We keep hearing the same thing from the university and clinical labs that buy our benchware: they want a decent hand pipette for 20 to 200 µL that they can afford to put at every bench. One channel, worked by the thumb, set in 1 µL steps, with a reading that doesn't move while you pipette. It has to meet ISO 8655, so within 1.6 µL at any setting, and a service bench must be able to correct it without upsetting the reading. It also has to clear the last drop and throw the tip off. People hold these for hours, so keep it under 120 g and let it rest in a relaxed hand. Thumb travel should be 22 mm at most, with no more than 10 N to deliver, 30 N to clear the last drop and 35 N to drop the tip.

It takes universal 200 µL tips. Those want a cone 4.75 mm across the end, widening 0.07 mm per mm for 10 mm, with the tip seated 7 mm deep. Seated tips reach 44 mm below the cone, and their collars are 6.4 to 7.4 mm across. With a tip on, it must reach 100 mm down a tube of 14 mm bore. It's used at 15 to 40 °C and wiped with 70% ethanol. Whatever sample vapour gets to must come off for 20 minutes in the autoclave at 121 °C.

Plan on 20,000 a year at about €20 each ex works, tooling spread over three years. We have a tool room, presses for plastics and sheet metal, CNC machines, grinding and assembly benches. Die casters, rubber moulders, spring makers, electronics houses, platers and printers are all within reach.

The designer's answer:

**What a microlitre is in millimetres**

A piston moving a cushion of air keeps the sample in the disposable tip. Its diameter sets nearly everything else. A 3 mm piston sweeps 7.07 µL/mm and needs 28 mm of thumb for 200 µL, which is over the 22 mm limit before the last drop is cleared. A 5 mm piston needs only 10 mm, but a stop that is 0.02 mm out then costs 0.39 µL. I take 4 mm: 12.57 µL/mm, a 16 mm stroke at 200 µL and 1.6 mm at 20 µL. The same 0.02 mm costs 0.25 µL.

With a 0.8 mm thread pitch, one turn is 0.8 x 12.57 = 10.05 µL. A dial with ten digits can therefore sit directly on the screw. The price is a sweep that runs 0.5% high, or 1.1 µL at full range, and 18 turns from end to end.

**Which end of the stroke moves**

The setting can move either the piston's rest position or the stop it is pressed to. If the stop moves, a 20 µL stroke happens 14.4 mm higher up and leaves 14.4 x 12.57 = 181 µL more air under the piston. A 15 mm column of water in the tip stretches that air by 181 x 147/101,000 = 0.26 µL. So the delivery stop stays put and the rest position moves.

A brass M5 spindle runs in an acetal nut, which slides in a D-shaped bore and cannot turn. The return spring lifts piston, spindle and nut until the nut meets a partition in the handle. Turning the knob screws the spindle through the nut. The spring keeps the thread on one flank, so its play does not enter the volume. The spindle's hexagon stops on the nut at 205 µL and the knob's spigot at 15 µL, so tolerances cannot cut into the range.

**Two stops under one thumb**

The knob's shoulder lands in a sleeve held up by a second, preloaded spring. That is the delivery stop. Pushing harder moves the sleeve 3 mm to the partition, which blows out another 38 µL of air.

The return spring is 0.7 mm wire, 8.4 mm across, with 30 active coils: 70,000 x 0.7⁴ / (8 x 7.7³ x 30) = 0.153 N/mm. It gives 4.8 N at its longest and 7.3 N at the delivery stop. I estimate seal drag at 1 N, so it always returns. Half the coils, preloaded to the same 4.8 N, would double the rate and give 9.7 N plus drag, over the 10 N limit. The blow-out spring adds 13 N at the start and 16 N at the end, a step the thumb can't miss.

For calibration, the sleeve rests under a nut with an M18 x 1 thread at the top of the handle. One turn shifts the delivery stop 1 mm, or 12.6 µL, and never touches the dial. An O-ring in its groove keeps it from creeping.

**A reading that ignores the stroke**

An electronic display needs a sensor, a cell and sealing against ethanol, which is a poor use of a €20 budget. Three moulded number rings do the job, though their digits aren't in the model yet. The spindle's hexagon slides through the units ring, so pressing does not turn it and dialling does. Ten shallow notches and a C-shaped acetal spring give the 1 µL clicks. Once a turn, two teeth push an eight-tooth pinion a quarter turn, and the next ring's twenty teeth move on by one digit. Between carries, the pinion's longer teeth ride on a smooth track and lock that ring.

Rings are acetal and pinions PA6, so unlike plastics run together at the teeth. Frame and click spring are acetal like the rings, and wear there is to be tested. PA6 swells, so the pair of pinions has 0.4 mm of end play.

**The seal and the shaft**

A seal travelling on the piston would need a parallel bore. Moulded with 0.6° of draft, a bore changes by 0.4 mm in diameter over 19 mm, nearly all of an O-ring's squeeze. I fix the seal instead and slide a ground stainless piston through it. The 4 x 1.5 FKM ring sits in a 6.55 mm gland: (1.5 - 1.275)/1.5 = 15% squeeze.

The return spring needs a 9 mm bore. With cone wall and ejector sleeve round it, that part is 20 to 21 mm across and can't enter a 14 mm tube. The gland therefore sits just under 90 mm above the cone's end, and below it there is only a narrow air passage, which the piston's lower end enters. Cone, bush and piston head are PVDF for the autoclave. The cone screws into the frame by a 15 mm hexagon, 5 mm of which shows below the handle for a spanner once the sleeve is off.

The ejector sleeve surrounds the cone and rests 2 mm above the tip. Its pusher runs down a channel at the back of the handle. The press on the tip is 4.75 + 0.07 x 7 - 5.2 = 0.04 mm on the diameter, so it is gone after 0.04/0.07 = 0.57 mm. The 6 mm travel leaves plenty.

**Making 20,000 a year**

Over three years, 60,000 pipettes carry the tooling, so twenty different pieces are moulded. An aluminium handle of the same shape would weigh 2.6 times an ABS one and break the mass limit. The ABS handle has one long core from the foot, cores from the top and two side slides, so its rooms step smaller going up. A hook rests on the index finger; it is cored from above and closed by a bonded cover. The threads in handle, frame and volume nut need unscrewing cores.

The spindle is turned from hexagon bar, so the hexagon that drives the counter comes with the stock; the square for the knob is milled. The piston is turned, ground and polished, then its head is moulded over a groove. Springs are coiled outside. O-rings, the pinion axle and the M2 knob screw are standard bought parts.

**Putting it together**

1. Bond window and hook cover into the handle.
2. Stack axle, rings, pinions, click spring and cap on the frame at 205. Run the nut down to the spindle's hexagon and enter the hexagon in the units ring.
3. Push this unit up into the handle until the frame's two tabs snap.
4. Load O-ring, bush, spring and piston into the cone and screw it in.
5. From above, add blow-out spring, sleeve and calibration nut, then knob, screw and cap.
6. Snap in the pusher with its spring, push on the sleeve, then leak-test and calibrate by weighing.

**Check against the brief**

- Range and steps: met, 20 to 200 µL in 1 µL clicks. Whether a twisting thumb can shift a click is to be tested; if so, the click spring must be stiffer, as the dial now gives way at about 30 N mm, thread friction included.
- 1.6 µL: to be tested by weighing. The sweep alone is 0.1 µL high at 20 and 1.1 µL high at 200, which uses much of the allowance. Calibration shifts all volumes equally and can't remove the slope. The liquid's weight also stretches the air cushion and lowers the volume; that has to be worked out across the range. The same weighing must show the standard's 0.6 µL limit on random error.
- Service correction: met, one turn each way, with the reading untouched. It also changes the blow-out to between 2 and 4 mm. A full turn up leaves no clearance between nut and knob at the end of the blow-out, so the flare under the knob's head must move up.
- Thumb travel: met, 19 mm at 200 µL and 19.4 mm at the upper stop.
- Delivery force: 7.3 + 1 = 8.3 N, and last drop 7.7 + 16.1 + 1 = 24.8 N. Both meet their limits of 10 and 30 N if the drag estimate holds; to be confirmed.
- Tip ejection: to be tested. I estimate 28 N, but tip friction is uncertain enough to give 14 to 42 N, and the top of that misses 35 N. Even with no ejector spring it would be 36.5 N, so the pusher would then need a lever, which isn't in the model.
- Tip fit: cone sizes met; grip and sealing to be tested. The sleeve's 5.8 mm mouth overlaps the smallest collar, 6.4 mm, by 0.3 mm a side.
- Tube: met. The shaft stays under 14 mm for about 115 mm from the tip's end; 100 mm is asked.
- Mass: met, 102 g against 120 g.
- Relaxed hand: the hook serves it; to be tested with users.
- Autoclave, ethanol and 15 to 40 °C: to be tested, the bonded window and cover above all. The lower end must be dried and greased again after each cycle, and the handle itself can't be autoclaved.
- €20: not costed; parts, assembly and each pipette's share of tooling must be added up before release. Moulded rings, snap joints, bar stock and standard O-rings serve it.

One moulding risk remains: the handle's wall reaches about 5.8 mm round the top bore and may sink there. It should be cored thinner before the tool is cut.

design.py (build123d, millimetres) builds the pieces and their assembly, and ends with product, the parts list, where each made piece names the folder of its shop programs. Its other words: bodies: what moves as one, the first standing still; joins: how the copies of a body hold; joints: a tree, each at 0 in the pose drawn; after: joints that move first; holds_by: the pair that keeps a setting, or hand, or load; loose: taken away before the rest moves; stops: copies that meet at the end of a range; couples: gears, screws, belts and cables; followers: pushed along until they touch; springs: their two ends; order: each copy with the way it comes from, and how far; show: about six seconds of the product at work; stands: false if it is held, hung or bolted down; prop: only held or worked on; pushed: stays until it is moved on; bends: pressed aside as the other moves; yearly: how many are made in a year; spec: the ratings, loads, sizes and flows of such a product. Part 1 of 2:

FILE: design.py
"""Adjustable single-channel air-displacement pipette, 20-200 µL, set to 50 µL."""
import functools
import math

from build123d import *


# Heights (_Z) count from the handle's foot. The hook points to -x and the window to -y.
FOOT = 110                      # the foot above the cone's end
DRAFT = 0.6
PLAY = 0.2                      # running room between mouldings

# Metering: a 4 mm piston on an M5 x 0.8 spindle sweeps 10 µL a turn
PISTON_D, SPINDLE_D, PITCH, UL_A_TURN = 4, 5, 0.8, 10
UL_MIN, UL_SET, UL_MAX = 20, 50, 200
STROKE_MIN, STROKE_SET, STROKE_MAX = (ul / UL_A_TURN * PITCH for ul in (UL_MIN, UL_SET, UL_MAX))
RISE = STROKE_MAX - STROKE_SET
OVERRUN = PITCH / 2             # the dial's stops lie 5 µL outside the range
BLOW_OUT, EJECT = 3, 6

# Handle: sections from the foot round to the hook's tip (front x, z, back x, z, half width, fullness of front and back)
HANDLE_ROWS = [
    (-14.5, 0, 23.7, 0, 12, 2.3, 3), (-14.6, 6, 25.2, 6, 12.1, 2.3, 3), (-14.7, 17, 27, 17, 12.4, 2.3, 3),
    (-15.1, 33, 27.7, 33, 12.6, 2.3, 3), (-14.3, 48, 27.2, 48, 12.3, 2.3, 3), (-12.8, 62, 26, 62, 12, 2.3, 3),
    (-11.4, 76, 25.9, 76, 11.8, 2.3, 3), (-11.5, 87, 25.8, 88, 11.6, 2.2, 3), (-12.9, 95, 24, 100, 11.5, 2.1, 3),
    (-14.4, 98.8, 14, 106.4, 11.3, 2.1, 3.4), (-16, 101, 2, 108.6, 10.8, 2.4, 4), (-18.2, 102.6, -9, 109.8, 9, 3.2, 4),
    (-21.5, 103.2, -18, 110.3, 7.5, 4, 4), (-25.5, 102.3, -25.5, 108.3, 6.9, 4, 4), (-29, 100.5, -30.2, 105, 6.6, 4, 4),
    (-30.6, 99.7, -32.2, 102.8, 6.4, 4, 4), (-31.4, 100.2, -32, 101.3, 5.2, 3, 3)]
WIDEST = 0.44                   # share of a section's length from its front to its widest line
GRIP_RISE = 0.4                 # the front grip stands proud of the sides
GRIP_EDGE = [(-16, 36), (-9.5, 37.5), (-6.5, 43), (-4.5, 60), (-3, 75), (0.5, 88), (0, 97), (-3.5, 102.5), (-6.5, 107), (-7, 113)]
DENTS, DENT_R = [(-13.1, 53), (-11, 73)], 16            # floor x, z
BUMPS, BUMP_Z, BUMP_X = 4, 20.8, -15.6
RIBS, RIB_Z, RIB_PITCH, RIB_R, RIB_BEND, RIB_END_X = 16, 19.4, 4.25, 1.7, 10.8, 17
RIB_BED, RIB_BED_R, RIB_RISE = [(25.2, 17), (26, 36), (24.7, 62), (24.4, 89)], 13, 1.5      # the bed's back x, z
BOSS_R, BOSS_Z, BOSS_BORE_R = 15.5, 17.3, 13.6
SLOT_W, SLOT_Z0, SLOT_Z1 = 8.2, 13.4, 16.6
SHOULDER_Z, BARREL_X = 87.5, 12
WINDOW_W, WINDOW_H, WINDOW_Z, PANE_T = 7.4, 21.4, 33.3, 0.8

# Inside of the handle
COUNTER_R, COUNTER_FRONT, BAY_X, BAY_HALF, COUNTER_TOP_Z = 10.2, -12.4, 16.2, 9.7, 46
GUIDE_FRONT, GUIDE_BACK, GUIDE_HALF = -8.8, 9.3, 8.8
PARTITION_Z0, PARTITION_Z1, PARTITION_BORE = 81.5, 83.5, 8.6
CAL_D, CAL_PITCH, CAL_Z, CAL_H, CAL_SPIGOT, CAL_TRAVEL, CAL_BORE_R = 18, 1, 97.5, 9.5, 4.5, 1, 8.45
CAL_THREAD_Z = CAL_Z + CAL_SPIGOT - CAL_TRAVEL
FRICTION_ID, FRICTION_CORD, GROOVE_R, GROOVE_W, GROOVE_LIP = 14, 1.5, 7.2, 2, 0.9      # the ring is squeezed 18 %
CHANNEL_BACK, CHANNEL_HALF, CHANNEL_FLOOR_Z, BLADE_GUIDE_Z, BLADE_GUIDE_T = 23.3, 8.4, 48, 9, 2
COVER_PLAN = [(-10.1, 7.2), (-28.5, 4.6), (-28.5, -4.6), (-10.1, -7.2)]
COVER_SEAT = [(-9, 108), (-19, 108.3), (-30, 104)]
PEG_X, PEG_Y, PEG_D, PEG_Z = -12, 2.2, 2.4, 99.5

# Frame and counter
FRAME_Z, FLANGE_T, DECK_Z, TUBE_OD, TUBE_ID = 7, 1.4, 21, 11.4, 9
FRAME_WALL, FRAME_GRIP, FRAME_THREAD_L = 1.3, 0.03, 11
ARM_R, ARM_T, ARM_SLIT, TAB_RISE, CATCH_Z = BOSS_BORE_R - 0.3, 1, 1.5, 0.75, SLOT_Z0 + 0.05
MODULE, RING_TEETH, PINION_TEETH, BACKLASH, DIGITS = 0.8, 20, 8, 0.16, 10
AXLE_X = MODULE * (RING_TEETH + PINION_TEETH) / 2 + 0.05      # room for the pinions' locking teeth
DRUM_R, ROOT_R = MODULE * (RING_TEETH / 2 + 0.8), MODULE * (RING_TEETH / 2 - 1.3)
CARRY_T, LOCK_T, BAND_T, GEAR_T, END_PLAY = 1.1, 1.2, 3.3, 1.1, 0.3
COLLAR_T = 0.2                  # a driven ring carries the next on a collar, so that their teeth pass clear
DRUM_T, DRIVEN_T = LOCK_T + BAND_T, GEAR_T + COLLAR_T
RING_PITCH = CARRY_T + DRUM_T + GEAR_T
TENS_Z = 27
UNITS_Z = TENS_Z + RING_PITCH
PINION_Z, AXLE_D, AXLE_L = TENS_Z - DRIVEN_T + 0.1, 1.5, 20
AXLE_Z = PINION_Z - 3
SKIRT_Z, PLATE_T = UNITS_Z + CARRY_T + DRUM_T + END_PLAY, 1.5
HUB_R, HUB_TOP_Z, WEB_T, NOTCH_DEPTH, NOTCH_FLANK = 5, 45, 1.5, 0.4, 25
CLICK_H, CLICK_T, CLICK_NOSE_R, CLICK_PRELOAD = 4.9, 0.9, 0.9, 0.15
CLICK_TAB, TEE_X, TEE_T, TEE_W = 1.6, -9.3, 1.2, 4.4
CLICK_Z = COUNTER_TOP_Z - PLATE_T - CLICK_H
DIAL = 180 / DIGITS             # at 0 a ring's carry teeth have just left the pinion

# Plunger
NUT_H = 12
NUT_Z = PARTITION_Z0 - NUT_H
SPINDLE_Z, SPINDLE_AF, SPINDLE_L, RELIEF_D, RELIEF_L = 24.5, 6, 66.5, 3.9, 2
HEX_L = NUT_Z - RISE - OVERRUN - SPINDLE_Z
KNOB_Z = PARTITION_Z0 + STROKE_SET - STROKE_MIN + OVERRUN
SOCKET_L = SPINDLE_Z + SPINDLE_L - KNOB_Z
SQUARE_AF, SQUARE_D, SQUARE_L, SQUARE_EDGE = 3.2, 4, SOCKET_L + 0.4, 0.2      # its corners pass the nut's thread
SCREW_D, SCREW_L, TAP_DRILL, TAP_DEPTH, KNOB_FLOOR = 2, 8, 1.6, 8, 2.5
NOSE_D, NOSE_L = 3, 2.5
STEM_D, SPIGOT_D, KNOB_HEAD_D = 10.4, 7.8, 16.6
CAP_D, CAP_Z, CAP_H, CAP_WALL, CAP_FLATS = 19.2, 118.7, 7.3, 1.2, 8
KEYS, KEY_T, KEY_H, KEY_L, BEADS, BEAD_ARC = 8, 0.8, 1.5, 3, 2, 30
DISH_R, DISH_DEPTH = 40, 0.6
BLOW_Z, BLOW_FLOOR, BLOW_RIM, BLOW_MOUTH_R = PARTITION_Z1 + BLOW_OUT, 1.5, 1.5, 6.3
NUT_LEAD, GATE_FLAT = 0.8, 0.35

# Tip cone: "tip cone 200", 4.75 across its end and widening 0.07 a mm for 10 mm
TIP_D, TIP_TAPER, TIP_L = 4.75, 0.07, 10
CONE_THREAD_D, CONE_PITCH, CONE_THREAD_L, CONE_AF, CONE_HEX_L = 14, 1, 10, 15, FRAME_Z + 5
SEAT, PIN_JOINT = 90, 28        # above the cone's end
GLAND_D, GLAND_H, CORD, SEAT_R = 6.55, 1.8, 1.5, 4.5      # 15 % squeeze, 80 % full
BUSH_FLOOR, BUSH_H, BUSH_PLAY, SPRING_SPIGOT_R = 2, 4.5, 0.05, 3.35
HEAD_D, HEAD_H, HEAD_SPIGOT, PISTON_L, PISTON_GRIP = 8.4, 6, 1.5, 61, 4.2
NECK_D, NECK_L, NECK_FROM_TOP, PISTON_LEAD = 3, 1.5, 1.5, (0.8, 2)
HEAD_Z = SPINDLE_Z - HEAD_H
BUSH_Z = SEAT - FOOT

# Disposable tip: "tip 200", 5.2 at its mouth; the cone seats 7 deep in its collar with 0.04 of press
MOUTH_D, TIP_SEAT, TIP_OVERALL, ORIFICE_D, ORIFICE_OD = 5.2, 7, 51, 0.5, 1
TIP_COLLAR_H, TIP_WALL, TIP_RIM_D, TIP_RIM_H = 10, 0.4, 6.6, 0.8
TIP_RIBS, TIP_RIB_R, TIP_RIB_T = 6, 3.25, 0.4
TIP_PRESS = TIP_D + TIP_TAPER * TIP_SEAT - MOUTH_D
TIP_REACH = TIP_OVERALL - TIP_SEAT      # below the cone's end

# Ejector: the sleeve's outside (radius, height above its end), then pusher and latch
SLEEVE_END, LUG_Z = 9, FRAME_Z - 0.5
SLEEVE_STEPS = [(3.75, 0.5), (4.7, 44.5), (5.6, 47), (6, 61), (7.6, 63), (8, 75), (9.8, 76.5), (10.7, FOOT + LUG_Z - SLEEVE_END)]
SLEEVE_BORE = [(2.9, 0), (3.6, 45), (4.4, 48), (4.7, 62), (6.1, 64), (6.25, 76), (8.4, 78), (9.3, SLEEVE_STEPS[-1][1])]
GUIDE_RIBS, GUIDE_RIB_R, GUIDE_RIB_Z0, GUIDE_RIB_Z1 = 4, 6.4, 75, 94      # they run on the cone
BUTTON_X, BUTTON_L, BUTTON_Z, BUTTON_TOP_Z, BUTTON_SLOPE = 12.5, 14.2, 80, 104.4, 8
CAGE_Z = CHANNEL_FLOOR_Z + EJECT
BLADE_X0, BLADE_X1, BLADE_HALF, FORK_L, FORK_HALF = 18.3, 20.5, 4.6, 13, 1.4
PRONG_HALF, PRONG_L, BARB, HOOK, LUG_T, LATCH_LEAD, LATCH_LEAD_L = 3.4, 5.2, 0.6, 0.8, 2, 0.6, 1.2
EJECTOR_SPRING_X = 15.2

# Springs: wire, outside diameter, active coils, free length, fitted length
RETURN_SPRING = (0.7, 8.4, 30, 80, HEAD_Z - BUSH_Z - BUSH_FLOOR)      # 4.8 to 7.7 N; the cone's bore guides it, clear of the piston
BLOW_OUT_SPRING = (1.1, 15.8, 4, 25.5, CAL_Z - BLOW_RIM - PARTITION_Z1)
EJECTOR_SPRING = (0.6, 4.8, 28, 40, BUTTON_Z - CHANNEL_FLOOR_Z)

ON_BASE = (Align.CENTER, Align.CENTER, Align.MIN)
SLOPE = math.tan(math.radians(DRAFT))
WINDOW_PLACE = Location((0, -COUNTER_R, WINDOW_Z), (90 - DRAFT, 0, 0))


def turned(*points):
    """A solid of revolution about z from (radius, height) points."""
    with BuildPart() as part:
        with BuildSketch(Plane.XZ):
            Polygon(*points, align=None)
        revolve(axis=Axis.Z)
    return part.part


def d_shape(front, back, half, front_r, back_r):
    """A plan from x = front to back with its own corner radius at each end."""
    with BuildSketch() as plan:
        with Locations(((front + back) / 2, 0)):
            Rectangle(back - front, 2 * half)
        for x, radius in ((front, front_r), (back, back_r)):
            if radius:
                fillet([v for v in plan.vertices() if abs(v.X - x) < 1e-6], radius)
    return plan.sketch


def drafted(plan, z0, z1, taper=DRAFT):
    """The plan at z0, narrowing toward z1."""
    with BuildPart() as part:
        with BuildSketch(Plane(origin=(0, 0, z0), x_dir=(1, 0, 0), z_dir=(0, 0, z1 - z0))):
            add(plan)
        extrude(amount=abs(z1 - z0), taper=taper)
    return part.part


def across(curve, *corners):
    """A side profile, one spline closed by straight lines, drawn right through the handle."""
    with BuildPart() as part:
        with BuildSketch(Plane.XZ):
            with BuildLine():
                Spline(*curve)
                Polyline(curve[-1], *corners, curve[0])
            make_face()
        extrude(amount=20, both=True)
    return part.part


def handle_section(x0, z0, x1, z1, half, front_n, back_n, grow):
    """A rounded outline from the front point to the back one; both sides lean 1.5 degrees away from the parting line."""
    front, span = Vector(x0, 0, z0), Vector(x1 - x0, 0, z1 - z0)
    middle, along, edges = front + span * WIDEST, span.normalized(), []
    for side in (1, -1):
        out, points = Vector(0, (half + grow) * side, 0), []
        for k in range(13):
            u, v = side * math.cos(k * math.pi / 12), math.sin(k * math.pi / 12)
            share, n = (1 - WIDEST, back_n) if u > 0 else (WIDEST, front_n)
            points.append(middle + (along * u * (share * span.length + grow) + out * v) / (abs(u) ** n + abs(v) ** n) ** (1 / n))
        ends = [(out * way - along * side * 0.026 * out.length) * (math.pi / 12) for way in (1, -1)]
        edges.append(Edge.make_spline(points, ends, parameters=list(range(13)), scale=False))
    return Wire(edges)


@functools.cache
def handle_form(grow=0.0):
    """The smooth body of grip and hook, faired between its rows."""
    rows = [HANDLE_ROWS[0]]
    for three in zip(HANDLE_ROWS, HANDLE_ROWS[1:], HANDLE_ROWS[2:]):
        rows += [[(a + b) / 2 for a, b, c in zip(*three)], [(a + 6 * b + c) / 8 for a, b, c in zip(*three)]]
    rows = [*rows, HANDLE_ROWS[-1]] if grow else rows[:-4]  # the plain body ends within the raised grip
    return Solid.make_loft([handle_section(*row, grow) for row in rows])


@functools.cache
def ejector_step():
    """What is cut from the handle's top for the ejector button."""
    with BuildPart() as barrel:
        with BuildSketch(Plane.XY.offset(SHOULDER_Z)) as plan:
            Polygon((-12, -18), (BARREL_X, -10), (BARREL_X, 10), (-12, 18), align=None)
            fillet(plan.vertices().group_by(Axis.X)[-1], 9)
        extrude(amount=22, taper=1)
        fillet(barrel.edges().group_by(Axis.Z)[-1].filter_by(lambda e: e.center().X > -5), 6)
    with BuildPart() as step:
        with Locations((-2, 0, SHOULDER_Z)):
            Box(32, 30, 30, align=(Align.MIN, Align.CENTER, Align.MIN))
        add(barrel.part, mode=Mode.SUBTRACT)
    return step.part


@functools.cache
def rib_bed():
    """What is cut from the handle's back to let the ribs in."""
    with BuildPart() as bed:
        for x, z in RIB_BED:
            with BuildSketch(Plane.XY.offset(z)), Locations((x - RIB_BED_R, 0)):
                Circle(RIB_BED_R)
        loft(ruled=True)
    with BuildPart() as part:
        with Locations((RIB_END_X - 2, 0, RIB_BED[0][1])):
            Box(20, 30, RIB_BED[-1][1] - RIB_BED[0][1], align=(Align.MIN, Align.CENTER, Align.MIN))
        add(bed.part, mode=Mode.SUBTRACT)
    return part.part


def rib(z):
    """A round rib, bent about the handle's back."""
    (x0, z0), (x1, z1) = next(pair for pair in zip(RIB_BED, RIB_BED[1:]) if pair[1][1] > z)
    centre = x0 + (x1 - x0) * (z - z0) / (z1 - z0) + RIB_RISE - RIB_R - RIB_BEND
    wrap = math.degrees(math.acos((RIB_END_X - centre) / RIB_BEND))
    with BuildPart() as part:
        with BuildSketch(Plane.XZ), Locations((RIB_BEND, 0)):
            Circle(RIB_R)
        revolve(axis=Axis.Z, revolution_arc=2 * wrap)
        fillet([e for face in part.faces().filter_by(GeomType.PLANE) for e in face.edges()], RIB_R - 0.3)
    return part.part.moved(Location((centre, 0, z), (0, 0, -wrap)))


@functools.cache
def handle_outside():
    with BuildPart() as boss:
        add(turned((0, 0), (BOSS_R, 0), (BOSS_R, BOSS_Z), (BOSS_R - 5, BOSS_Z + 4), (0, BOSS_Z + 4)))
        fillet(boss.edges().filter_by(GeomType.CIRCLE).filter_by(lambda e: e.radius > BOSS_R - 0.1), 0.7)
    with BuildPart() as part:
        add(handle_form())
        add(handle_form(GRIP_RISE) & across(GRIP_EDGE, (-40, 113), (-40, 36)))
        add(ejector_step(), mode=Mode.SUBTRACT)
        add(boss.part)
        with Locations(*[(x + 40, 0, z) for x, z in DENTS]):
            Torus(40 + DENT_R, DENT_R, mode=Mode.SUBTRACT)
        with Locations(*[(BUMP_X + 9, 0, BUMP_Z + k * RIB_PITCH) for k in range(BUMPS)]):
            Torus(7, 2)
        add(rib_bed(), mode=Mode.SUBTRACT)
        add([rib(RIB_Z + k * RIB_PITCH) for k in range(RIBS)])
    return part.part


@functools.cache
def handle_openings():
    """The window with its bevelled frame, and a slot on each side for the frame's tabs."""
    with BuildPart() as part:
        for y, w, h in ((-PANE_T, WINDOW_W - 1.6, WINDOW_H), (PANE_T, WINDOW_W, WINDOW_H), (PANE_T + 0.4, WINDOW_W, WINDOW_H), (2.6, WINDOW_W + 4.6, WINDOW_H + 5)):
            with BuildSketch(Plane(WINDOW_PLACE).offset(y)):
                Rectangle(w, h)
        loft(ruled=True)
        with Locations((0, 0, (SLOT_Z0 + SLOT_Z1) / 2)):
            Box(SLOT_W, 2 * BOSS_R + 2, SLOT_Z1 - SLOT_Z0)
    return part.part


def bay_plan(grow=0.0):
    """The pinions' bay, which also keys frame and counter cap."""
    return d_shape(0, BAY_X + grow, BAY_HALF + grow, 2, 4 + grow)


@functools.cache
def handle_lower_room():
    """Foot, counter room and the D-shaped guide of the volume nut."""
    wide = COUNTER_R + WINDOW_Z * SLOPE
    gain = (PARTITION_Z0 - COUNTER_TOP_Z) * SLOPE
    with BuildPart() as part:
        add(turned((0, 0), (BOSS_BORE_R, 0), (BOSS_BORE_R - SLOT_Z1 * SLOPE, SLOT_Z1), (0, SLOT_Z1)))
        add(drafted(d_shape(0, 22.2, 8.2, 2, 6), 0, BLADE_GUIDE_Z))
        add(drafted(d_shape(COUNTER_FRONT, 12, wide, 10, 9), 0, COUNTER_TOP_Z))
        add(drafted(bay_plan(), 0, COUNTER_TOP_Z))
        add(drafted(d_shape(GUIDE_FRONT - gain, GUIDE_BACK + gain, GUIDE_HALF + gain, 8.9, 2), COUNTER_TOP_Z, PARTITION_Z0))
        with Locations((GUIDE_FRONT + 6.3, 0, COUNTER_TOP_Z)):  # thins the front wall
            Cone(8.3, 5.5, PARTITION_Z0 - COUNTER_TOP_Z - 1, align=ON_BASE)
        with Locations(*[(GUIDE_BACK - 1.5, side * (GUIDE_HALF - 1.5), PARTITION_Z0) for side in (1, -1)]):  # cores the corners
            Cone(1.25, 1.1, 11, align=ON_BASE)
    return part.part


def cover_room(gap=0.0):
    """The recess of the hook cover."""
    with BuildPart() as part:
        with BuildSketch(Plane.XY.offset(PEG_Z)) as plan:
            Polygon(*COVER_PLAN, align=None)
            fillet(plan.vertices(), 1.5)
            if gap:
                offset(amount=-gap)
        extrude(amount=12)
        add(across(COVER_SEAT, (-30, 114), (-9, 114)), mode=Mode.INTERSECT)
    return part.part


@functools.cache
def handle_upper_rooms():
    """Blow-out bore, ejector channel and the cored hook."""
    guide_top = BLADE_GUIDE_Z + BLADE_GUIDE_T
    with BuildPart() as channel:
        add(drafted(d_shape(BARREL_X, CHANNEL_BACK, CHANNEL_HALF, 0, 7.5), SHOULDER_Z, guide_top))
        add(drafted(d_shape(0, BLADE_X0 - PLAY, 12, 0, 0), guide_top, CHANNEL_FLOOR_Z), mode=Mode.SUBTRACT)
        add(drafted(d_shape(BLADE_X0 - PLAY, BLADE_X1 + PLAY, BLADE_HALF + PLAY, 0, 0), BLADE_GUIDE_Z, guide_top, 0))
        with Locations((EJECTOR_SPRING_X, 0, CHANNEL_FLOOR_Z)):  # a peg finds and holds the spring's foot
            Cone(1.65, 0.7, 6, align=ON_BASE, mode=Mode.SUBTRACT)
    with BuildPart() as hook:
        with BuildSketch(Plane.XY.offset(110)) as plan:
            Polygon(*COVER_PLAN, align=None)
            fillet(plan.vertices(), 1.5)
            offset(amount=-0.4)
        extrude(amount=-10, taper=DRAFT)
        add(across([(-10, 102), (-14, 103.3), (-20, 105), (-29, 102.7)], (-29, 111), (-10, 111)), mode=Mode.INTERSECT)
        with Locations((PEG_X, PEG_Y, PEG_Z - 1.2), (PEG_X, -PEG_Y, PEG_Z - 1.2)):
            Cylinder(PEG_D / 2, 6, align=ON_BASE)
        add(cover_room())
    bore = turned((0, PARTITION_Z0), (PARTITION_BORE / 2, PARTITION_Z0), (PARTITION_BORE / 2, PARTITION_Z1), (CAL_BORE_R - 0.2, PARTITION_Z1),
                  (CAL_BORE_R, CAL_THREAD_Z), (CAL_D / 2, CAL_THREAD_Z), (CAL_D / 2, 114), (0, 114))
    return channel.part, hook.part, bore


@functools.cache
def make_handle():
    with BuildPart() as part:
        add(handle_outside())
        for room in (handle_lower_room(), *handle_upper_rooms(), handle_openings()):
            add(room, mode=Mode.SUBTRACT)
    return part.part


def make_hook_cover():
    """Closes the cored hook; its rim and two pegs are solvent-bonded."""
    peg, top = PEG_D / 2 - 0.06, COVER_SEAT[0][1] + 0.7 - PEG_Z
    with BuildPart() as part:
        with Locations((-PEG_X, 0, -PEG_Z)):
            add(handle_form(GRIP_RISE) & cover_room(0.1))
        with Locations((0, PEG_Y), (0, -PEG_Y)):
            add(turned((0, 0), (peg - 0.2, 0), (peg, 0.4), (peg, 3.3), (peg + 0.15, top), (0, top)))
    return part.part


def make_window():
    """A weak cylinder lens; its wedge sides seat in the handle and are bonded all round with light-cured acrylic."""
    half, end = WINDOW_W / 2 - 0.04, WINDOW_H / 2 - 0.05
    with BuildPart() as part:
        with BuildSketch(Plane.XZ):
            with BuildLine():
                Polyline((-half, PANE_T + 0.5), (-half, PANE_T), (0.4 - half, 0), (half - 0.4, 0), (half, PANE_T), (half, PANE_T + 0.5))
                SagittaArc((-half, PANE_T + 0.5), (half, PANE_T + 0.5), 0.3)
            make_face()
        extrude(amount=end, both=True)
    return part.part


def make_frame():
    """A cup, tight in the foot's bore and bay, with its rim on the handle's shoulder."""
    deck, rim, catch, top = (z - FRAME_Z for z in (DECK_Z, SLOT_Z1, CATCH_Z, UNITS_Z + 3.5))
    lean, slit = (top - deck) * SLOPE, SLOT_W / 2 - PLAY + ARM_SLIT
    outside, inside = FRAME_GRIP - FRAME_Z * SLOPE, -FRAME_WALL - SLOT_Z1 * SLOPE
    with BuildPart() as arms:
        add(turned((ARM_R - ARM_T, FLANGE_T), (ARM_R, FLANGE_T), (ARM_R + 0.05, catch), (ARM_R + TAB_RISE, catch), (ARM_R + TAB_RISE, catch + 1.2),
                   (ARM_R, rim - PLAY), (ARM_R - ARM_T + 0.15, rim - PLAY)))
        Box(SLOT_W - 2 * PLAY, 40, 40, mode=Mode.INTERSECT)
    with BuildPart() as part:
        for grow, z0, z1, mode in ((outside, 0, rim, Mode.ADD), (inside, rim, FLANGE_T, Mode.SUBTRACT)):
            r = BOSS_BORE_R + grow
            add([turned((0, z0), (r, z0), (r - abs(z1 - z0) * SLOPE, z1), (0, z1)), drafted(bay_plan(grow), z0, z1)], mode=mode)
        add(drafted(d_shape(-slit, slit, 20, 0, 0), rim, 0), mode=Mode.SUBTRACT)
        add(turned((0, 0), (ARM_R, 0), (ARM_R, FLANGE_T), (9.2, FLANGE_T), (9, deck), (TUBE_OD / 2, deck), (TUBE_OD / 2 - lean, top), (0, top)))
        add(arms.part)
        with PolarLocations(0, 5, start_angle=60, angular_range=300):
            add(drafted(d_shape(8, ARM_R - 0.5, 0.6, 0, 0), FLANGE_T, rim))
        add(drafted(d_shape(8, BAY_X - 0.8, 0.6, 0, 0), FLANGE_T, rim))
        add(drafted(d_shape(8, AXLE_X + 1.95, 1.95, 0, 1.9), FLANGE_T, deck))
        with Locations((AXLE_X, 0, deck)):
            Cone(1.8, 1.7, PINION_Z - DECK_Z, align=ON_BASE)
        with Locations((AXLE_X, 0, PINION_Z - FRAME_Z)):
            Hole(AXLE_D / 2 + 0.03, PINION_Z - AXLE_Z)
        add(turned((0, 0), (CONE_THREAD_D / 2, 0), (CONE_THREAD_D / 2, FRAME_THREAD_L), (6.2, FRAME_THREAD_L),  # a funnel for piston head and spring
                   (TUBE_ID / 2 + lean + 0.02, deck - 1), (TUBE_ID / 2, top), (0, top)), mode=Mode.SUBTRACT)
    return part.part


def tooth(teeth, root, tip):
    """One involute tooth on +x, thinned for backlash."""
    pitch_r = MODULE * teeth / 2
    base = pitch_r * math.cos(math.radians(20))

    def flank(radius):
        involute = lambda r: math.tan(math.acos(min(base / r, 1))) - math.acos(min(base / r, 1))
        angle = math.pi / 2 / teeth - BACKLASH / 2 / pitch_r + involute(pitch_r) - involute(radius)
        return radius * math.cos(angle), radius * math.sin(angle)

    with BuildSketch() as sketch:
        with BuildLine():
            Polyline((root - 0.3, 0), flank(root - 0.1), flank(base))
            ThreePointArc(flank(base), flank(pitch_r), flank(tip))
            RadiusArc(flank(tip), (tip, 0), tip)
            mirror(about=Plane.XZ)
        make_face()
    return sketch.sketch


def ring(base_z, drum_t, carries, driven):
    """A digit ring, from below: two carry teeth, a smooth locking track with their notch, the unbroken digit band, twenty driven teeth, a collar."""
    low, step = CARRY_T * carries, 360 / RING_TEETH
    reach = DRUM_R + 1
    flare = reach * math.tan(math.radians(step / 2))
    one = tooth(RING_TEETH, ROOT_R, DRUM_R - 0.02)
    with BuildPart() as part:
        with BuildSketch(Plane.XY.offset(low)):
            Circle(DRUM_R)
        extrude(amount=drum_t)
        if carries:
            with BuildSketch() as carry:
                Circle(ROOT_R)
                with PolarLocations(0, 2, start_angle=-step / 2, angular_range=2 * step):
                    add(one)
            extrude(amount=low)
            with BuildSketch(Plane.XY.offset(low)):
                Polygon((0, 0), (reach, -flare), (reach, flare), align=None)
                add(carry.sketch, mode=Mode.SUBTRACT)
            extrude(amount=LOCK_T, mode=Mode.SUBTRACT)
        if driven:
            with BuildSketch(Plane.XY.offset(low + drum_t)):
                Circle(ROOT_R)
                with PolarLocations(0, RING_TEETH, start_angle=step / 2):
                    add(one)
            extrude(amount=GEAR_T)
            with Locations((0, 0, low + drum_t)):
                Cylinder(ROOT_R, DRIVEN_T, align=ON_BASE)
        bore = TUBE_OD / 2 + PLAY / 2 - (base_z - DECK_Z) * SLOPE
        add(turned((0, 0), (bore, 0), (bore - 7 * SLOPE, 7), (0, 7)), mode=Mode.SUBTRACT)
    return part.part


def make_hundreds_ring():
    return ring(DECK_Z, TENS_Z - DRIVEN_T - DECK_Z, False, True)


def make_tens_ring():
    return ring(TENS_Z, DRUM_T - COLLAR_T, True, True)


def make_units_ring():
    """Its hub slides on the spindle's hexagon and has a shallow V for each microlitre."""
    drum_top, top = CARRY_T + DRUM_T, HUB_TOP_Z - UNITS_Z
    web, rise = drum_top - WEB_T, math.tan(math.radians(NOTCH_FLANK))
    with BuildPart() as part:
        add(ring(UNITS_Z, DRUM_T, True, False))
        add(turned((0, web), (ROOT_R, web), (ROOT_R, drum_top), (0, drum_top)))
        with BuildSketch(Plane.XY.offset(drum_top)):
            Circle(HUB_R)
            with PolarLocations(HUB_R - NOTCH_DEPTH, DIGITS):
                Polygon((0, 0), (rise, -1), (rise, 1), align=None, mode=Mode.SUBTRACT)
        extrude(amount=top - drum_top)
        with BuildSketch(Plane.XY.offset(web)):
            RegularPolygon(SPINDLE_AF / 2 + 0.14, 6, major_radius=False)
        extrude(amount=top - web, taper=DRAFT, mode=Mode.SUBTRACT)
    return part.part


def make_carry_pinion():
    """Eight teeth drive; every other one is longer and locks on the drum."""
    root = MODULE * (PINION_TEETH / 2 - 1.2)
    one = tooth(PINION_TEETH, root, MODULE * (PINION_TEETH / 2 + 0.9))
    with BuildPart() as part:
        for count, height in ((PINION_TEETH, DRIVEN_T + CARRY_T - 0.3), (PINION_TEETH // 2, DRIVEN_T + CARRY_T + LOCK_T - 0.45)):
            with BuildSketch():
                Circle(root)
                with PolarLocations(0, count, start_angle=45):
                    add(one)
            extrude(amount=height)
        Cylinder(1.8, RING_PITCH, align=ON_BASE)
        Hole(AXLE_D / 2 + 0.1)
    return part.part


def click_key(gap=0.0):
    """The T that locates the click spring in the counter cap."""
    with BuildSketch() as key:
        add(d_shape(TEE_X, -HUB_R, CLICK_TAB / 2 + gap, 0, 0))
        with Locations((TEE_X, 0)):
            Rectangle(TEE_T + 2 * gap, TEE_W + 2 * gap)
    return key.sketch


def make_click_spring():
    """A C on a T-shaped key; both ends press a nose into the units ring's notches."""
    inner = HUB_R + 0.4
    seated = HUB_R - NOTCH_DEPTH + CLICK_NOSE_R / math.cos(math.radians(NOTCH_FLANK))
    with BuildPart() as part:
        with BuildSketch() as plan:
            Circle(inner + CLICK_T)
            add(click_key())
            fillet([v for v in plan.vertices() if TEE_X + TEE_T < v.X < 0], 0.5)
            Circle(inner, mode=Mode.SUBTRACT)
            with Locations((CLICK_NOSE_R + 0.3, 0)):
                Rectangle(DRUM_R, 2 * DRUM_R, align=(Align.MIN, Align.CENTER), mode=Mode.SUBTRACT)
            with PolarLocations(seated - CLICK_PRELOAD, 2, start_angle=90):
                Circle(CLICK_NOSE_R)
        extrude(amount=CLICK_H)
    return part.part


def make_counter_cap():
    """Keyed in the handle; shuts in the rings, the click spring and the pinions' axle."""
    top, bore = COUNTER_TOP_Z - SKIRT_Z, DRUM_R - 1.2
    plate = top - PLATE_T
    with BuildPart() as part:
        add(turned((0, 0), (DRUM_R - 0.1, 0), (DRUM_R, top), (0, top)))
        add(drafted(d_shape(COUNTER_FRONT + 0.65, BAY_X - 0.7, BAY_HALF - COUNTER_TOP_Z * SLOPE - 0.08, 8.5, 3.5), plate, top, 0))
        add(drafted(d_shape(TEE_X - 1.9, -7, TEE_W / 2 + 1.2, 1, 0), plate, 0))
        add(drafted(d_shape(7, AXLE_X + 1.9, 1.9, 0, 1.85), plate, 0))
        add(turned((0, 0), (bore, 0), (bore - 0.1, plate), (HUB_R + PLAY, plate), (HUB_R + PLAY, top), (0, top)), mode=Mode.SUBTRACT)
        fillet(part.edges().filter_by(GeomType.CIRCLE).filter_by(lambda e: math.isclose(e.radius, bore - 0.1)), 0.5)
        add(drafted(click_key(PLAY / 2), 0, plate), mode=Mode.SUBTRACT)
        with Locations((AXLE_X, 0)):
            Cone(AXLE_D / 2 + 0.08, AXLE_D / 2 + 0.03, AXLE_Z + AXLE_L + END_PLAY - SKIRT_Z, align=ON_BASE, mode=Mode.SUBTRACT)
    return part.part


def make_spindle():
    """Hexagon bar with an M5 thread; a solid square beyond the thread and an M2 hole take the knob."""
    r, corner, end, neck = SPINDLE_D / 2, SPINDLE_AF / 2 + 0.5, SQUARE_D / 2, SPINDLE_L - SQUARE_L
    with BuildPart() as part:
        with BuildSketch():
            RegularPolygon(SPINDLE_AF / 2, 6, major_radius=False)
        extrude(amount=SPINDLE_L)
        add(turned((0, 0), (corner - 0.6, 0), (corner, 0.6), (corner, HEX_L), (RELIEF_D / 2, HEX_L), (RELIEF_D / 2, HEX_L + RELIEF_L), (r, HEX_L + RELIEF_L),
                   (r, neck - r + end), (end, neck), (end, SPINDLE_L - SQUARE_EDGE), (end - SQUARE_EDGE, SPINDLE_L), (0, SPINDLE_L)), mode=Mode.INTERSECT)
        with BuildSketch(Plane.XY.offset(neck)):
            Circle(SPINDLE_D)
            Rectangle(SQUARE_AF, SQUARE_AF, mode=Mode.SUBTRACT)
        extrude(amount=SQUARE_L, mode=Mode.SUBTRACT)
        with Locations((0, 0, SPINDLE_L)):
            Hole(SCREW_D / 2, TAP_DEPTH - 1.5)
            Hole(TAP_DRILL / 2, TAP_DEPTH)
        Hole(NOSE_D / 2 + 0.1, NOSE_L + 0.5)
    return part.part


def make_volume_nut():
    """Its chamfer finds the D-shaped guide, and it rests against the partition; a flat in front takes the gate."""
    with BuildPart() as part:
        add(drafted(d_shape(GUIDE_FRONT + 0.15, GUIDE_BACK - 0.15, GUIDE_HALF - 0.15, 8.4, 2), NUT_H, 0))
        chamfer(part.edges().group_by(Axis.Z)[-1], NUT_LEAD)
        add(drafted(d_shape(GUIDE_FRONT + 0.15 + GATE_FLAT, 20, 20, 0, 0), NUT_H, 0), mode=Mode.INTERSECT)
        add(drafted(d_shape(GUIDE_FRONT + 1.8, GUIDE_BACK - 1.8, GUIDE_HALF - 1.8, 6.8, 1), 0, NUT_H - 2), mode=Mode.SUBTRACT)
        Cone(4.3, 4.4, NUT_H - 1, align=ON_BASE)
        fillet(part.edges().filter_by_position(Axis.Z, NUT_H - 2.1, NUT_H - 1.9), 0.6)
        Hole(SPINDLE_D / 2)
    return part.part


def make_knob():
    """Hollow stem: its shoulder makes the first stop and its chamfered spigot the dial's lower stop."""
    shoulder, head = BLOW_Z + BLOW_FLOOR + STROKE_SET - KNOB_Z, CAP_Z - KNOB_Z
    top, floor, r = head + CAP_H - CAP_WALL, SOCKET_L + KNOB_FLOOR, KNOB_HEAD_D / 2
    with BuildPart() as part:
        add(turned((0, 0), (SPIGOT_D / 2 - 0.6, 0), (SPIGOT_D / 2 - 0.1, 1), (SPIGOT_D / 2, shoulder), (STEM_D / 2 - 0.25, shoulder),
                   (STEM_D / 2, head - 1.5), (STEM_D / 2 + 0.6, head - 0.9), (r - 0.9, head - 0.5), (r - 0.35, head), (r - 0.33, head + 1.5), (r, head + 1.5),
                   (r - 0.05, top), (r - 2.1, top), (r - 2.2, head + 1.4), (3.6, head + 0.8), (3.2, floor), (0, floor)))
        with BuildSketch():
            Circle(SQUARE_D / 2 + 0.15)
            Rectangle(SQUARE_AF + 0.16, SQUARE_AF + 0.16, mode=Mode.INTERSECT)
        extrude(amount=SOCKET_L, taper=DRAFT, mode=Mode.SUBTRACT)
        Cone(SPINDLE_D / 2, SQUARE_AF / 2, 0.9, align=ON_BASE, mode=Mode.SUBTRACT)  # leads the square in
        Hole(SCREW_D / 2 + 0.1)
        with Locations((0, 0, top)), PolarLocations(r - 1, KEYS):  # keyways for the cap
            Box(KEY_L, KEY_T + PLAY, 2 * (KEY_H + PLAY), mode=Mode.SUBTRACT)
    return part.part


def make_cap():
    """Dished thumb cap with shallow flats; two short beads with 25 degree ramps let it be pulled off the knob, and eight ribs key it."""
    r, bore, ceiling = CAP_D / 2, KNOB_HEAD_D / 2 + 0.05, CAP_H - CAP_WALL
    with BuildPart() as bead:
        with BuildSketch(Plane.XZ):
            Polygon((bore + 0.1, 0), (bore - 0.35, 0.6), (bore - 0.35, 0.85), (bore + 0.1, 1.8), align=None)
        revolve(axis=Axis.Z, revolution_arc=BEAD_ARC)
    with BuildPart() as part:
        with BuildSketch() as plan:
            RegularPolygon(r - 0.2, CAP_FLATS, major_radius=False, rotation=-10)
            fillet(plan.vertices(), 7)
        extrude(amount=CAP_H, taper=1)
        fillet(part.edges().group_by(Axis.Z)[-1], 1)
        with Locations((0, 0, CAP_H + DISH_R - DISH_DEPTH)):
            Sphere(DISH_R, rotation=(90, 0, 0), mode=Mode.SUBTRACT)
        add(turned((0, 0), (bore, 0), (bore - 0.05, ceiling), (bore - 2.3, ceiling), (2, ceiling - DISH_DEPTH), (0, ceiling - DISH_DEPTH)), mode=Mode.SUBTRACT)
        with PolarLocations(0, BEADS):
            add(bead.part)
        with Locations((0, 0, ceiling)), PolarLocations(bore - 1.1, KEYS):
            Box(KEY_L, KEY_T, KEY_H, align=(Align.MAX, Align.CENTER, Align.MAX))
    return part.part


def make_calibration_nut():
    """M18 x 1, with holes for a pin spanner and a groove for its friction ring; it guides the knob and sets the first stop."""
    bore, lip, groove_top = STEM_D / 2 + 0.1, CAL_BORE_R - PLAY, GROOVE_LIP + GROOVE_W
    with BuildPart() as part:
        add(turned((bore, 0), (lip, 0), (lip, GROOVE_LIP), (GROOVE_R, GROOVE_LIP), (GROOVE_R, groove_top), (lip, groove_top), (lip, CAL_SPIGOT),
                   (CAL_D / 2, CAL_SPIGOT), (CAL_D / 2, CAL_H), (6.4, CAL_H), (6.3, CAL_H + 2.4), (bore + 0.1, CAL_H + 2.4)))
        Box(2 * (CAL_BORE_R - GATE_FLAT), 40, 40, mode=Mode.INTERSECT)  # flats keep gate and flash out of the thread
        with Locations((0, 0, CAL_H)), PolarLocations(7.2, 4, start_angle=45):
            Hole(0.65, 3)
    return part.part


def make_blow_out_sleeve():
    """A cup that the blow-out spring holds up against the calibration nut; its mouth is flared for the knob's shoulder."""
    top, bore, flange = CAL_Z - BLOW_Z, STEM_D / 2 + PLAY, CAL_BORE_R - 0.25
    with BuildPart() as part:
        add(turned((SPIGOT_D / 2 + PLAY, 0), (bore + 1.1, 0), (bore + 1.25, top - BLOW_RIM), (flange, top - BLOW_RIM), (flange, top),
                   (BLOW_MOUTH_R, top), (bore + 0.1, top - BLOW_RIM), (bore, BLOW_FLOOR), (SPIGOT_D / 2 + PLAY, BLOW_FLOOR)))
        split(bisect_by=Plane.YZ.offset(flange - GATE_FLAT), keep=Keep.BOTTOM)
    return part.part


def make_piston():
    """Ground and polished rod with a lead-in for the seal and a neck for its head."""
    r, neck = PISTON_D / 2, PISTON_L - NECK_FROM_TOP
    with BuildPart() as part:
        add(turned((0, 0), (r - PISTON_LEAD[0], 0), (r, PISTON_LEAD[1]), (r, neck - NECK_L), (NECK_D / 2, neck - NECK_L), (NECK_D / 2, neck), (r, neck), (r, PISTON_L), (0, PISTON_L)))
    return part.part


def make_piston_head():
    """Seats and centres the return spring; its tapered nose finds the spindle's socket."""
    with BuildPart() as part:
        add(turned((0, -HEAD_SPIGOT), (SPRING_SPIGOT_R - 0.3, -HEAD_SPIGOT), (SPRING_SPIGOT_R, 0), (HEAD_D / 2, 0), (HEAD_D / 2 - 0.1, HEAD_H - 0.8),
                   (HEAD_D / 2 - 0.7, HEAD_H), (NOSE_D / 2, HEAD_H), (NOSE_D / 2 - 0.05, HEAD_H + 1), (NOSE_D / 4, HEAD_H + NOSE_L), (0, HEAD_H + NOSE_L)))
        with Locations((0, 0, PISTON_GRIP - PISTON_L)):
            add(make_piston(), mode=Mode.SUBTRACT)
    return part.part


def make_seal_bush():
    """Closes the gland and centres the return spring; its funnel leads the piston into a close bore."""
    bore, flange = PISTON_D / 2 + BUSH_PLAY, SEAT_R - BUSH_PLAY
    with BuildPart() as part:
        add(turned((bore, 0), (flange, 0), (flange, BUSH_FLOOR), (SPRING_SPIGOT_R + 0.05, BUSH_FLOOR), (SPRING_SPIGOT_R, BUSH_H),
                   (SPRING_SPIGOT_R - 0.45, BUSH_H), (bore, BUSH_FLOOR + 0.4)))
        split(bisect_by=Plane.YZ.offset(flange - GATE_FLAT), keep=Keep.BOTTOM)
    return part.part


def make_tip_cone():
    """Cylinder and air passage in one; its hexagon reaches below the handle's foot for the spanner."""
    shoulder, gland = FOOT + FRAME_Z, SEAT - GLAND_H
    top, taper_r = shoulder + CONE_THREAD_L, (TIP_D + TIP_TAPER * TIP_L) / 2
    with BuildPart() as part:
        add(turned((0, 0), (TIP_D / 2 - 0.2, 0), (TIP_D / 2 + 0.007, 0.2), (taper_r, TIP_L), (3.4, 54), (3.9, 60), (4.15, 84), (6.1, 87), (6.4, shoulder - 4),
                   (CONE_THREAD_D / 2, shoulder - 4), (CONE_THREAD_D / 2, top), (0, top)))
        with BuildSketch(Plane.XY.offset(shoulder)):
            RegularPolygon(CONE_AF / 2, 6, major_radius=False)
        extrude(amount=-CONE_HEX_L, taper=DRAFT)
        add(turned((0, 0), (1.45, 0), (1.2, PIN_JOINT), (1.8, 62), (2.15, 65), (2.4, gland), (GLAND_D / 2, gland), (GLAND_D / 2, SEAT - 0.3),
                   (GLAND_D / 2 + 0.2, SEAT), (SEAT_R, SEAT), (SEAT_R + 0.4, top), (0, top)), mode=Mode.SUBTRACT)
    return part.part


def make_ejector_pusher():
    """Thumb button, spring cage and forked blade. The fork's square hooks keep it in the handle, and its ramped barbs let the sleeve
    be pulled off by hand at about 15 N."""
    back, half, wall = CHANNEL_BACK - 0.3, CHANNEL_HALF - 0.25, 1.7
    guide, cage, base, neck, top = (z - LUG_Z for z in (BLADE_GUIDE_Z, CAGE_Z, BUTTON_Z, SHOULDER_Z + EJECT, BUTTON_TOP_Z))
    barb, hook = PRONG_HALF + BARB, BLADE_HALF + PLAY + HOOK
    face = Plane(Location((BUTTON_X, 0, top), (0, BUTTON_SLOPE, 0)))
    with BuildPart() as lip:
        with BuildSketch(face):
            add(d_shape(-3, BUTTON_L, half + 0.5, 0, 7.5))
        extrude(amount=-3)
        fillet(lip.faces().filter_by(face).edges(), 1.1)
        split(bisect_by=Plane.YZ.offset(BUTTON_X))
    with BuildPart() as hollow:
        with BuildSketch(Plane.XZ):
            Polygon((BUTTON_X, base + 2), (back, base + 2.2), (back, top - 3.5), (BUTTON_X, top - 2), align=None)
        extrude(amount=half, both=True)
        add(drafted(d_shape(0, back - wall, half - wall, 0, 6), base, top, 0), mode=Mode.INTERSECT)
    with BuildPart() as part:
        add(drafted(d_shape(BUTTON_X, back, half, 0, 7.5), base, neck, 0))
        for plane, reach, flare in ((Plane.XY.offset(neck), 0, 0), (Plane.XY.offset(neck + 3.5), 0.6, 0.05), (face.offset(-2.5), 2.8, 0.15)):
            with BuildSketch(plane):
                start = BUTTON_X - plane.origin.X
                add(d_shape(start, start + back - BUTTON_X + reach, half + flare, 0, 7.5))
        loft()
        split(bisect_by=Plane.YZ.offset(BUTTON_X))
        add(lip.part)
        add(hollow.part, mode=Mode.SUBTRACT)
        with BuildSketch(Plane.YZ.offset(BLADE_X0)):
            with Locations((0, cage)):
                Rectangle(2 * BLADE_HALF, base - cage + 1, align=(Align.CENTER, Align.MIN))
        extrude(amount=BUTTON_X - BLADE_X0, taper=DRAFT)
        with BuildSketch(Plane.YZ.offset(BUTTON_X)):
            with Locations((0, base)):
                Rectangle(EJECTOR_SPRING[1] + 0.5, base - cage + 1, align=(Align.CENTER, Align.MAX))
        extrude(amount=BLADE_X0 - BUTTON_X, taper=DRAFT, mode=Mode.SUBTRACT)
        with BuildSketch(Plane.YZ.offset(BLADE_X0)):
            Polygon((0, base + 1), (0, FORK_L + FORK_HALF), (FORK_HALF, FORK_L), (FORK_HALF, -LUG_T), (FORK_HALF + 0.3, -PRONG_L), (PRONG_HALF - 0.8, -PRONG_L),
                    (barb, -LUG_T - 0.9), (barb, -LUG_T - 0.5), (PRONG_HALF - 0.12, 0.1 - LUG_T), (PRONG_HALF - 0.12, 0), (BLADE_HALF, 0),
                    (hook, guide - 0.8), (hook, guide), (BLADE_HALF, guide), (BLADE_HALF, base + 1), align=None)
            mirror(about=Plane.YZ)
        extrude(amount=BLADE_X1 - BLADE_X0)
        with BuildSketch(Plane.XZ):  # thins the tips so that they find the sleeve's slot
            Polygon((BLADE_X0, -PRONG_L), (BLADE_X0 + LATCH_LEAD, -PRONG_L), (BLADE_X0, LATCH_LEAD_L - PRONG_L), align=None)
            mirror(about=Plane.YZ.offset((BLADE_X0 + BLADE_X1) / 2))
        extrude(amount=BLADE_HALF, both=True, mode=Mode.SUBTRACT)
    return part.part


def make_ejector_sleeve():
    """Four steps; its end clears a seated tip's collar by 2 mm and its bore is under the collar's size."""
    top = SLEEVE_STEPS[-1][1]
    with BuildPart() as bore:
        add(turned((0, 0), *SLEEVE_BORE, (0, top)))
        with PolarLocations(0, GUIDE_RIBS, start_angle=45):
            add(drafted(d_shape(GUIDE_RIB_R, 10, 0.6, 0, 0), GUIDE_RIB_Z0, GUIDE_RIB_Z1), mode=Mode.SUBTRACT)
    with BuildPart() as part:
        add(turned((0, 0), (SLEEVE_STEPS[0][0] - 0.25, 0), *SLEEVE_STEPS, (0, top)))
        fillet(part.edges().filter_by(GeomType.CIRCLE).filter_by_position(Axis.Z, 1, top - 1), 1)
        add(drafted(d_shape(0, BLADE_X1 + 1.3, 7.7, 0, 5.5), top, top - 6))  # the latch lug
        add(drafted(d_shape(0, BLADE_X1 + 3, 6.2, 0, 0), top - 6, top - LUG_T) - turned((0, 0), (SLEEVE_STEPS[-1][0] - 0.3, 0), (SLEEVE_STEPS[-1][0] - 0.1, top), (0, top)), mode=Mode.SUBTRACT)
        with BuildSketch(Plane.XZ):  # the fork's slot, with a flared mouth
            x0, x1, throat = BLADE_X0 - 0.1, BLADE_X1 + 0.1, top - LATCH_LEAD_L
            Polygon((x0, top - LUG_T), (x1, top - LUG_T), (x1, throat), (x1 + LATCH_LEAD, top), (x0 - LATCH_LEAD, top), (x0, throat), align=None)
        extrude(amount=PRONG_HALF, both=True, mode=Mode.SUBTRACT)
        add(bore.part, mode=Mode.SUBTRACT)
    return part.part


def coil(wire, outer, coils, free, fitted):
    """The room that a fitted spring takes."""
    with BuildPart() as part:
        with BuildSketch():
            Circle(outer / 2)
            Circle(outer / 2 - wire, mode=Mode.SUBTRACT)
        extrude(amount=fitted)
    return part.part


def make_return_spring():
    return coil(*RETURN_SPRING)


def make_blow_out_spring():
    return coil(*BLOW_OUT_SPRING)


def make_ejector_spring():
    return coil(*EJECTOR_SPRING)


def make_o_ring():
    """60 Shore A, fitted with silicone grease."""
    with BuildPart() as part:
        Torus((PISTON_D + CORD) / 2, CORD / 2)
    return part.part


def make_friction_ring():
    """An O-ring, fitted dry; it holds the calibration nut with over 100 N mm, whatever the plunger does."""
    with BuildPart() as part:
        Torus((FRICTION_ID + FRICTION_CORD) / 2, FRICTION_CORD / 2)
    return part.part


def make_pinion_axle():
    with BuildPart() as part:
        Cylinder(AXLE_D / 2, AXLE_L, align=ON_BASE)
        chamfer(part.edges().filter_by(GeomType.CIRCLE), 0.15)
    return part.part


def make_knob_screw():
    """ISO 4762 M2 x 8; the square carries the torque, so it only clamps."""
    with BuildPart() as part:
        Cylinder(1.9, SCREW_D, align=ON_BASE)
        Cylinder(SCREW_D / 2, SCREW_L, align=(Align.CENTER, Align.CENTER, Align.MAX))
        with BuildSketch(Plane.XY.offset(SCREW_D)):
            RegularPolygon(0.75, 6, major_radius=False)
        extrude(amount=-1.1, mode=Mode.SUBTRACT)
    return part.part

def make_tip():
    """Universal 200 µL tip. Its thin collar stretches on the cone, which seals and holds it; the ejector pushes on the rim, and the ribs stand on the rack."""
    shoulder, mouth, throat = TIP_OVERALL - TIP_COLLAR_H, MOUTH_D / 2, (MOUTH_D - TIP_TAPER * TIP_COLLAR_H) / 2
    with BuildPart() as part:
        add(turned((0, 0), (ORIFICE_OD / 2, 0), (throat + TIP_WALL, shoulder), (mouth + TIP_WALL, TIP_OVERALL), (0, TIP_OVERALL)))
        with Locations((0, 0, TIP_OVERALL - TIP_RIM_H)):
            Cylinder(TIP_RIM_D / 2, TIP_RIM_H, align=ON_BASE)
        with Locations((0, 0, shoulder)), PolarLocations(0, TIP_RIBS):
            Box(TIP_RIB_R, TIP_RIB_T, TIP_COLLAR_H, align=(Align.MIN, Align.CENTER, Align.MIN))
        add(turned((0, 0), (ORIFICE_D / 2, 0), (throat, shoulder), (mouth, TIP_OVERALL), (0, TIP_OVERALL)), mode=Mode.SUBTRACT)
    return part.part


def point(z, x=0, y=0):
    return [x, y, TIP_REACH + FOOT + z]


def place(z, x=0, turn=0):
    return Location(point(z, x), (0, 0, turn))


if __name__ == "__main__":
    pinion = make_carry_pinion()
    assembly = Compound(children=[
        place(0) * make_handle(),  # Handle-1
        place(PEG_Z, PEG_X) * make_hook_cover(),  # Hook cover-1
        place(0) * WINDOW_PLACE * make_window(),  # Window-1
        place(FRAME_Z) * make_frame(),  # Frame-1
        place(DECK_Z, turn=DIAL) * make_hundreds_ring(),  # Hundreds ring-1
        place(TENS_Z, turn=DIAL + 180) * make_tens_ring(),  # Tens ring-1
        place(UNITS_Z, turn=DIAL) * make_units_ring(),  # Units ring-1
        place(PINION_Z + RING_PITCH, AXLE_X) * pinion,  # Carry pinion-1
        place(PINION_Z, AXLE_X) * pinion,  # Carry pinion-2
        place(AXLE_Z, AXLE_X) * make_pinion_axle(),  # Pinion axle-1
        place(CLICK_Z) * make_click_spring(),  # Click spring-1
        place(SKIRT_Z) * make_counter_cap(),  # Counter cap-1
        place(SPINDLE_Z, turn=DIAL) * make_spindle(),  # Spindle-1
        place(NUT_Z) * make_volume_nut(),  # Volume nut-1
        place(KNOB_Z, turn=DIAL) * make_knob(),  # Knob-1
        place(KNOB_Z + SOCKET_L + KNOB_FLOOR) * make_knob_screw(),  # Knob screw-1
        place(CAP_Z, turn=DIAL) * make_cap(),  # Cap-1
        place(CAL_Z) * make_calibration_nut(),  # Calibration nut-1
        place(CAL_Z + GROOVE_LIP + GROOVE_W / 2) * make_friction_ring(),  # Friction ring-1
        place(BLOW_Z) * make_blow_out_sleeve(),  # Blow-out sleeve-1
        place(PARTITION_Z1) * make_blow_out_spring(),  # Blow-out spring-1
        place(HEAD_Z + PISTON_GRIP - PISTON_L) * make_piston(),  # Piston-1
        place(HEAD_Z) * make_piston_head(),  # Piston head-1
        place(BUSH_Z + BUSH_FLOOR) * make_return_spring(),  # Return spring-1
        place(BUSH_Z) * make_seal_bush(),  # Seal bush-1
        place(BUSH_Z - GLAND_H / 2) * make_o_ring(),  # O-ring-1
        place(-FOOT) * make_tip_cone(),  # Tip cone-1
        place(LUG_Z) * make_ejector_pusher(),  # Ejector pusher-1
        place(CHANNEL_FLOOR_Z, EJECTOR_SPRING_X) * make_ejector_spring(),  # Ejector spring-1
        place(SLEEVE_END - FOOT) * make_ejector_sleeve(),  # Ejector sleeve-1
        place(-FOOT - TIP_REACH) * make_tip(),  # Tip-1
    ])

WHITE, BLUE, TEAL, STEEL = "#eef1f4 plastic", "#8fb2c4 plastic", "#437486 plastic", "stainless steel"
POM, WIRE = "acetal (POM)", "stainless steel 304"
MADE = {
    "Handle": ("ABS", WHITE), "Hook cover": ("ABS", WHITE), "Window": ("PC", "clear"), "Frame": (POM, BLUE),
    "Hundreds ring": (POM, TEAL), "Tens ring": (POM, TEAL), "Units ring": (POM, TEAL), "Click spring": (POM, WHITE), "Counter cap": (POM, TEAL),
    "Carry pinion": ("PA6", WHITE), "Spindle": ("brass C360", "brass"), "Volume nut": (POM, WHITE), "Knob": (POM, WHITE),
    "Cap": ("PP", BLUE), "Calibration nut": (POM, WHITE), "Blow-out sleeve": (POM, WHITE), "Blow-out spring": (WIRE, STEEL),
    "Piston": ("stainless steel 316", STEEL), "Piston head": ("PVDF", WHITE), "Return spring": (WIRE, STEEL), "Seal bush": ("PVDF", WHITE),
    "Tip cone": ("PVDF", WHITE), "Ejector pusher": ("PP", BLUE), "Ejector spring": (WIRE, STEEL), "Ejector sleeve": ("PP", BLUE)}

UP, DOWN, FULL_STROKE = [0, 0, 1], [0, 0, -1], STROKE_MAX + BLOW_OUT
TURN_MIN, TURN_MAX = ((ul - UL_SET) / UL_A_TURN * 360 for ul in (UL_MIN, UL_MAX))
STOP_MIN, STOP_MAX = TURN_MIN - OVERRUN / PITCH * 360, TURN_MAX + OVERRUN / PITCH * 360
CAL_TURN = CAL_TRAVEL / CAL_PITCH * 360
SEAL, THUMB = [["Piston-1", "O-ring-1"], "silicone grease"], point(CAP_Z + CAP_H - DISH_DEPTH)
TIP_FIT, TIP_GAP = ["Tip-1", "Tip cone-1"], SLEEVE_END - TIP_SEAT
TIP_FREE, TIP_OFF = TIP_PRESS / TIP_TAPER, 2 * TIP_SEAT      # the tip's travel until its press is gone, and until it is well clear
CLICK_CURVE = [(0, 14), (4, 30), (9, 13), (27, 13), (32, -2)]      # degrees and N mm over one microlitre
THREADS = {
    "Handle": (False, CAL_D, CAL_PITCH, CAL_THREAD_Z, CAL_Z + CAL_H), "Calibration nut": (True, CAL_D, CAL_PITCH, CAL_SPIGOT, CAL_H),
    "Frame": (False, CONE_THREAD_D, CONE_PITCH, 0, FRAME_THREAD_L), "Tip cone": (True, CONE_THREAD_D, CONE_PITCH, FOOT + FRAME_Z, FOOT + FRAME_Z + CONE_THREAD_L),
    "Volume nut": (False, SPINDLE_D, PITCH, 0, NUT_H), "Spindle": (True, SPINDLE_D, PITCH, HEX_L + RELIEF_L, SPINDLE_L - SQUARE_L)}
